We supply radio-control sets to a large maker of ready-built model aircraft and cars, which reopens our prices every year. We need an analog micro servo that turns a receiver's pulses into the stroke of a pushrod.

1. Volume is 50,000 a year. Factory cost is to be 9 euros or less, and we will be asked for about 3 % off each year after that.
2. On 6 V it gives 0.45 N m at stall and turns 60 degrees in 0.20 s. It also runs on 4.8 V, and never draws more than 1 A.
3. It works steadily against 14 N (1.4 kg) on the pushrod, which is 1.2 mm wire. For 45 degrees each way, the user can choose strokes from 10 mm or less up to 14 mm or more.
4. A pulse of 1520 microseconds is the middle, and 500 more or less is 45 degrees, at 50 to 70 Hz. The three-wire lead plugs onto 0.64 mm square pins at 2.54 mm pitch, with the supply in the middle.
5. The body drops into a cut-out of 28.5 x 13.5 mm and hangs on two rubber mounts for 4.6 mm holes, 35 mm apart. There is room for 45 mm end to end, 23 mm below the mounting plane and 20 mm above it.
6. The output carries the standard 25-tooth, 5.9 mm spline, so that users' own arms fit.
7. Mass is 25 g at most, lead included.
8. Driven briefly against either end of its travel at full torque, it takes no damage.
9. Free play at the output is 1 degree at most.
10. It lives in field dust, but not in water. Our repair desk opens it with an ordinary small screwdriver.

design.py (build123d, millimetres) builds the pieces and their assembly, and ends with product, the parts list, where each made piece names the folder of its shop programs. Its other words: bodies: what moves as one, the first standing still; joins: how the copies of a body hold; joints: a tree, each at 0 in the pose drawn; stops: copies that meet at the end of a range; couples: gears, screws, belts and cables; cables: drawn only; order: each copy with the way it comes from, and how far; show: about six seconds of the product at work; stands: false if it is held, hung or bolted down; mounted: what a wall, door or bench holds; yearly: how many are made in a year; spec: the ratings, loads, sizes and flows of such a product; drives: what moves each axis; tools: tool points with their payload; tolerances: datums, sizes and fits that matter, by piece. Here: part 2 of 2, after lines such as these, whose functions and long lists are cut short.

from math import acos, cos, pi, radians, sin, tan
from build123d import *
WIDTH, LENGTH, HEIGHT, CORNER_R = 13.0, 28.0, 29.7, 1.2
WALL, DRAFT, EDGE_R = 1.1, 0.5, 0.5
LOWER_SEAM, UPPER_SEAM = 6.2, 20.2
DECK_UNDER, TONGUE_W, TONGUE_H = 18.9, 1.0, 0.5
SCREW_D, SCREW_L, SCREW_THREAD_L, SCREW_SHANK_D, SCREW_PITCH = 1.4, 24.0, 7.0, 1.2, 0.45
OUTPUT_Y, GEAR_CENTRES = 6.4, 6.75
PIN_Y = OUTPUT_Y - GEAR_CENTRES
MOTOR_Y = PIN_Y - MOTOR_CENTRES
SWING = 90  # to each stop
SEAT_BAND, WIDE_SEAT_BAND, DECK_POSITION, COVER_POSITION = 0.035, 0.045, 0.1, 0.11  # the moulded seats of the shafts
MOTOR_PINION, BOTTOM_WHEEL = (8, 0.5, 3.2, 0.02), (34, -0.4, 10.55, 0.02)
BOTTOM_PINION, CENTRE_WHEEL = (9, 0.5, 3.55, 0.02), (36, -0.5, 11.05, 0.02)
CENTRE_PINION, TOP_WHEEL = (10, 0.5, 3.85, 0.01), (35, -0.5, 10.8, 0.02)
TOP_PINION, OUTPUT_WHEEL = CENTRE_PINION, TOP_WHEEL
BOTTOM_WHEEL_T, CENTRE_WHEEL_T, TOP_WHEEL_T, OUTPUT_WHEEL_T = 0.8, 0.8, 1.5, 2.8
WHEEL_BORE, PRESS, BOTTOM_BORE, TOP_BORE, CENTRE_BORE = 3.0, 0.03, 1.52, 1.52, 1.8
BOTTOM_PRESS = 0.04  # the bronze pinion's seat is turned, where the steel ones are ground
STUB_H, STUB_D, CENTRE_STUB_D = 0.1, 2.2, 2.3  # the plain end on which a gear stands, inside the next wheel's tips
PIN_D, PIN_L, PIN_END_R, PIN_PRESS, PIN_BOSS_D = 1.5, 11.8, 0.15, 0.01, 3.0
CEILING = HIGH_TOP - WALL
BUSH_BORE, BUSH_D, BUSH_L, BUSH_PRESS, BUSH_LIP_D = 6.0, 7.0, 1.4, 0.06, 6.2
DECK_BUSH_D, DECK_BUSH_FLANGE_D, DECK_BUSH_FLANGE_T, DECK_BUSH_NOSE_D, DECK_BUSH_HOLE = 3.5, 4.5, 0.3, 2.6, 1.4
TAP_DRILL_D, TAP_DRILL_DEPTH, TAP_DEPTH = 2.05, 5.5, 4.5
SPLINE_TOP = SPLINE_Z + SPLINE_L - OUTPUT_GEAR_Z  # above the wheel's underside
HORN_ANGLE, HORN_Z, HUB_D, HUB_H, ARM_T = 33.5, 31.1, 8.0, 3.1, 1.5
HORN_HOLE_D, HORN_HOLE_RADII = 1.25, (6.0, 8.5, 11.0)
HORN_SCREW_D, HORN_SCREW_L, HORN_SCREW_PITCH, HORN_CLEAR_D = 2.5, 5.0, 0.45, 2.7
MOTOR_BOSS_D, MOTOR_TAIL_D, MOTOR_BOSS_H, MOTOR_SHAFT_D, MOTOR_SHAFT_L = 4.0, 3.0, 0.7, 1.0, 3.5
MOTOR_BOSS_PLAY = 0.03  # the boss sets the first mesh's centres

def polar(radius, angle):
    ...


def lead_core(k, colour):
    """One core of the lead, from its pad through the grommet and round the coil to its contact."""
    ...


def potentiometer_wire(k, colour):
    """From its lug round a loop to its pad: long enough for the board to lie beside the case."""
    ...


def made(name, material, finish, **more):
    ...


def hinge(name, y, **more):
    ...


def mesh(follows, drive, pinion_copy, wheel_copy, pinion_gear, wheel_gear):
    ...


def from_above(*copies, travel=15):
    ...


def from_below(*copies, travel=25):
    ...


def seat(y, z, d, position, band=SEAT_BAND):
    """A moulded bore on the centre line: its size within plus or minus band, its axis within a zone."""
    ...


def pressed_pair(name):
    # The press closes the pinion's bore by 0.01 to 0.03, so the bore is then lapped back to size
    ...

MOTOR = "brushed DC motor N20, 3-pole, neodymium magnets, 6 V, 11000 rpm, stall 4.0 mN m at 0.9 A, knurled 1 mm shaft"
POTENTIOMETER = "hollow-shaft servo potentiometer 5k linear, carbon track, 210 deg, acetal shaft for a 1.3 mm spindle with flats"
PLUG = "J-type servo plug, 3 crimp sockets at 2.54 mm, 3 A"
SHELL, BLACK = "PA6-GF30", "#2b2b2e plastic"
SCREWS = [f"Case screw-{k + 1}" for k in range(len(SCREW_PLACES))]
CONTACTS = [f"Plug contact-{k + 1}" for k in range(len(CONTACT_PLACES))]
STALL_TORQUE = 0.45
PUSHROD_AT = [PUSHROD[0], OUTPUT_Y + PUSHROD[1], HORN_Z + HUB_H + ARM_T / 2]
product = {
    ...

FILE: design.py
    "pieces": {
        **made("Top cover", SHELL, BLACK), **made("Middle case", SHELL, BLACK), **made("Bottom cover", SHELL, BLACK),
        **made("Horn", "acetal (POM)", BLACK),
        **made("Label", "PET", "#d9b25f plastic"),
        **made("Grommet", "rubber NBR", "black rubber"),
        **made("Motor pinion", "brass C360", "brass"),
        **made("Bottom wheel", "brass C360", "brass"), **made("Bottom pinion", "phosphor bronze", "bronze"),
        **made("Centre wheel", "brass C360", "brass"), **made("Centre pinion", "case-hardening steel 16MnCr5", "steel"),
        **made("Top wheel", "alloy steel 42CrMo4", "steel"),  # bought tempered to 30 HRC; all gears run in grease
        **made("Top pinion", "case-hardening steel 16MnCr5", "steel"),
        **made("Output gear", "alloy steel 42CrMo4", "steel", threads=[
            {"male": False, "d": HORN_SCREW_D, "pitch": HORN_SCREW_PITCH, "from": [0, 0, SPLINE_TOP], "to": [0, 0, SPLINE_TOP - TAP_DEPTH]}]),
        **made("Output bush", "phosphor bronze", "bronze"), **made("Deck bush", "phosphor bronze", "bronze"),
        **made("Board", "FR4", "green"),
        "Motor": {"bought": MOTOR, "material": "steel", "finish": "zinc steel", "grams": 5.5},
        "Motor shaft": {"bought": MOTOR, "material": "steel", "finish": "steel", "grams": 0.1},
        "Potentiometer": {"bought": POTENTIOMETER, "material": "PBT-GF30", "finish": "#4f9a45 plastic", "grams": 0.7},
        "Potentiometer shaft": {"bought": POTENTIOMETER, "material": "acetal (POM)", "finish": "black plastic", "grams": 0.04},
        "Gear pin": {"bought": "hardened and ground needle roller 1.5 x 11.8, bearing steel, DIN 5402", "material": "steel", "finish": "steel", "grams": 0.16},
        "Case screw": {"bought": "thread-forming pan head screw for plastics 1.4 x 24, cross recess PH0", "material": "steel", "finish": "zinc steel", "grams": 0.28,
                       "threads": [{"male": True, "d": SCREW_D, "pitch": -SCREW_PITCH, "from": [0, 0, SCREW_THREAD_L - SCREW_L], "to": [0, 0, -SCREW_L]}]},
        "Potentiometer screw": {"bought": "TAPPING 1.4x5"},
        "Horn screw": {"bought": "truss head screw M2.5 x 5, cross recess PH1, with a nylon locking patch", "material": "steel", "finish": "blackened steel", "grams": 0.33,
                       "threads": [{"male": True, "d": HORN_SCREW_D, "pitch": HORN_SCREW_PITCH, "from": [0, 0, 0], "to": [0, 0, -HORN_SCREW_L]}]},
        "Plug housing": {"bought": PLUG, "material": "PA6", "finish": "black plastic", "grams": 0.2},
        "Plug contact": {"bought": PLUG, "material": "phosphor bronze", "finish": "gold", "grams": 0.06},
    },
    # The seats of the shafts set the gears' centres and the bushes' press; in each shell they are measured from the gear pin's hole
    "tolerances": {
        "Middle case": {"datums": [[WIDTH / 4, 0, UPPER_SEAM], [0, PIN_Y, DECK_UNDER]], "features": [
            seat(PIN_Y, DECK_UNDER, PIN_D, DECK_POSITION), seat(OUTPUT_Y, DECK_UNDER, DECK_BUSH_D, DECK_POSITION),
            seat(MOTOR_Y, DECK_UNDER, MOTOR_BOSS_D + MOTOR_BOSS_PLAY, DECK_POSITION, WIDE_SEAT_BAND)]},
        "Top cover": {"datums": [[(WIDTH - WALL) / 2, MOTOR_Y, UPPER_SEAM], [0, PIN_Y, CEILING]], "features": [
            seat(PIN_Y, CEILING, PIN_D - PIN_PRESS, COVER_POSITION), seat(OUTPUT_Y, CEILING + BUSH_L / 2, BUSH_D, COVER_POSITION, WIDE_SEAT_BAND)]},
        "Bottom pinion": {"features": [{"at": [0, 0, STUB_H + BOTTOM_WHEEL_T / 2], "d": WHEEL_BORE + BOTTOM_PRESS, "size": "h8"}]},
    },
    "bodies": {
        "case": ["Middle case-1"],
        "output": ["Output gear-1", "Horn-1", "Horn screw-1", "Potentiometer shaft-1"],
        "top gear": ["Top wheel-1", "Top pinion-1"],
        "centre gear": ["Centre wheel-1", "Centre pinion-1"],
        "bottom gear": ["Bottom wheel-1", "Bottom pinion-1"],
        "rotor": ["Motor shaft-1", "Motor pinion-1"],
    },
    "joins": [
        ["Motor pinion-1", "Motor shaft-1", "press"],
        ["Motor-1", "Middle case-1", "press"],  # held by four crush ribs, not all round
        ["Bottom wheel-1", "Bottom pinion-1", "press"], ["Centre wheel-1", "Centre pinion-1", "press"], ["Top wheel-1", "Top pinion-1", "press"],
        ["Potentiometer shaft-1", "Output gear-1", "press"], ["Gear pin-1", "Top cover-1", "press"],
        ["Output bush-1", "Top cover-1", "press"], ["Deck bush-1", "Middle case-1", "press"],
        ["Board-1", "Motor-1", "solder"], ["Label-1", "Top cover-1", "glue"],
    ],
    "joints": [hinge("output", OUTPUT_Y, range=[-SWING, SWING]), hinge("top gear", PIN_Y), hinge("centre gear", OUTPUT_Y), hinge("bottom gear", PIN_Y), hinge("rotor", MOTOR_Y)],
    "stops": [{"joint": "output", "at": side * SWING, "between": ["Output gear-1", "Top cover-1"]} for side in (-1, 1)],
    "couples": [
        mesh("top gear", "output", "Top pinion-1", "Output gear-1", TOP_PINION, OUTPUT_WHEEL),
        mesh("centre gear", "top gear", "Centre pinion-1", "Top wheel-1", CENTRE_PINION, TOP_WHEEL),
        mesh("bottom gear", "centre gear", "Bottom pinion-1", "Centre wheel-1", BOTTOM_PINION, CENTRE_WHEEL),
        mesh("rotor", "bottom gear", "Motor pinion-1", "Bottom wheel-1", MOTOR_PINION, BOTTOM_WHEEL),
    ],
    # Bridge and lead leave the motor 3.8 mN m. At stall 3.8 x 208 x 0.58 = 0.46 N m with worn grease, and 0.54 with fresh (0.68);
    # a third of it in steady work. 10400 rpm with the train's drag / 208 = 300 degrees a second
    "drives": [{"joint": "output", "by": ["Motor-1", "Motor shaft-1"], "rated": 0.15, "peak": STALL_TORQUE, "speed": 300, "brake": False}],
    "tools": [{"on": "Horn-1", "at": PUSHROD_AT, "payload_kg": 1.4}],
    # Supply: 4.8 to 6 V from the receiver, 8 mA idle and 0.87 A at stall, by the red and black cores (0.13 mm2) to J1.
    # Command: a pulse of 1520 us, +- 500 us for 45 degrees, at 50 to 70 Hz, by the white core to J1 and the servo chip U1. R1 is trimmed for neutral.
    # Reference: 2.5 V, 0.5 mA from U1 to the potentiometer, whose wiper returns to U1; three wires.
    # Motor: the bridge Q1 to Q4 (4 A, each gate on its own pin of U1), by the motor's two tags, which are soldered into the board.
    # It has no brake, fuse or stop button. Between drive pulses the bridge is open, and the motor coasts.
    "cables": [lead_core(-1, "black"), lead_core(0, "red"), lead_core(1, "white"),
               potentiometer_wire(-1, "blue"), potentiometer_wire(0, "yellow"), potentiometer_wire(1, "red")],
    # It is built upside down in the top cover, so that each gear finds its shaft already standing
    "order": [
        {"put": ["Top cover-1"]},
        from_below("Output bush-1", travel=12),
        from_below("Gear pin-1", travel=12),
        from_below("Output gear-1", travel=20),
        pressed_pair("Top"), from_below("@top gear", travel=15),
        pressed_pair("Centre"), from_below("@centre gear", travel=12),
        pressed_pair("Bottom"), from_below("@bottom gear", travel=10),
        {"group": "deck", "steps": [{"put": ["Middle case-1"]}, from_above("Deck bush-1", travel=4), from_below("Motor-1", "Motor shaft-1"), from_above("Motor pinion-1", travel=4)]},
        from_below("@deck", travel=10),
        # The lead is first threaded through the grommet, and it and the potentiometer are wired to the board on the bench.
        # The board lies beside the case while the potentiometer is screwed down
        from_below("Potentiometer-1", "Potentiometer shaft-1"),
        from_below("Potentiometer screw-1"),
        from_below("Board-1", travel=10),
        from_below("Grommet-1", travel=10),
        {"group": "plug", "steps": [{"put": ["Plug housing-1", *CONTACTS]}]},
        from_above("@plug", travel=5),
        from_below("Bottom cover-1", travel=10),
        from_below(*SCREWS, travel=26),
        from_above("Label-1", travel=10),
        from_above("Horn-1", travel=6),
        from_above("Horn screw-1", travel=8),
    ],
    "show": [{"move": {"output": 60}, "seconds": 1}, {"move": {"output": -60}, "seconds": 1.5}, {"move": {"output": 85}, "seconds": 1.5},
             {"move": {"output": -85}, "seconds": 1.5}, {"move": {"output": 0}, "seconds": 1}],
    "stands": False,
    "mounted": ["Top cover-1"],
    "spec": {"grams": 21, "volts": 6, "watts": 5.2, "loads": [
        {"joint": "output", "newton_metres": STALL_TORQUE},
        {"on": "Horn-1", "newtons": round(1000 * STALL_TORQUE / HORN_HOLE_RADII[-1]), "way": [*polar(1, radians(HORN_ANGLE + 90)), 0], "at": PUSHROD_AT}]},
}
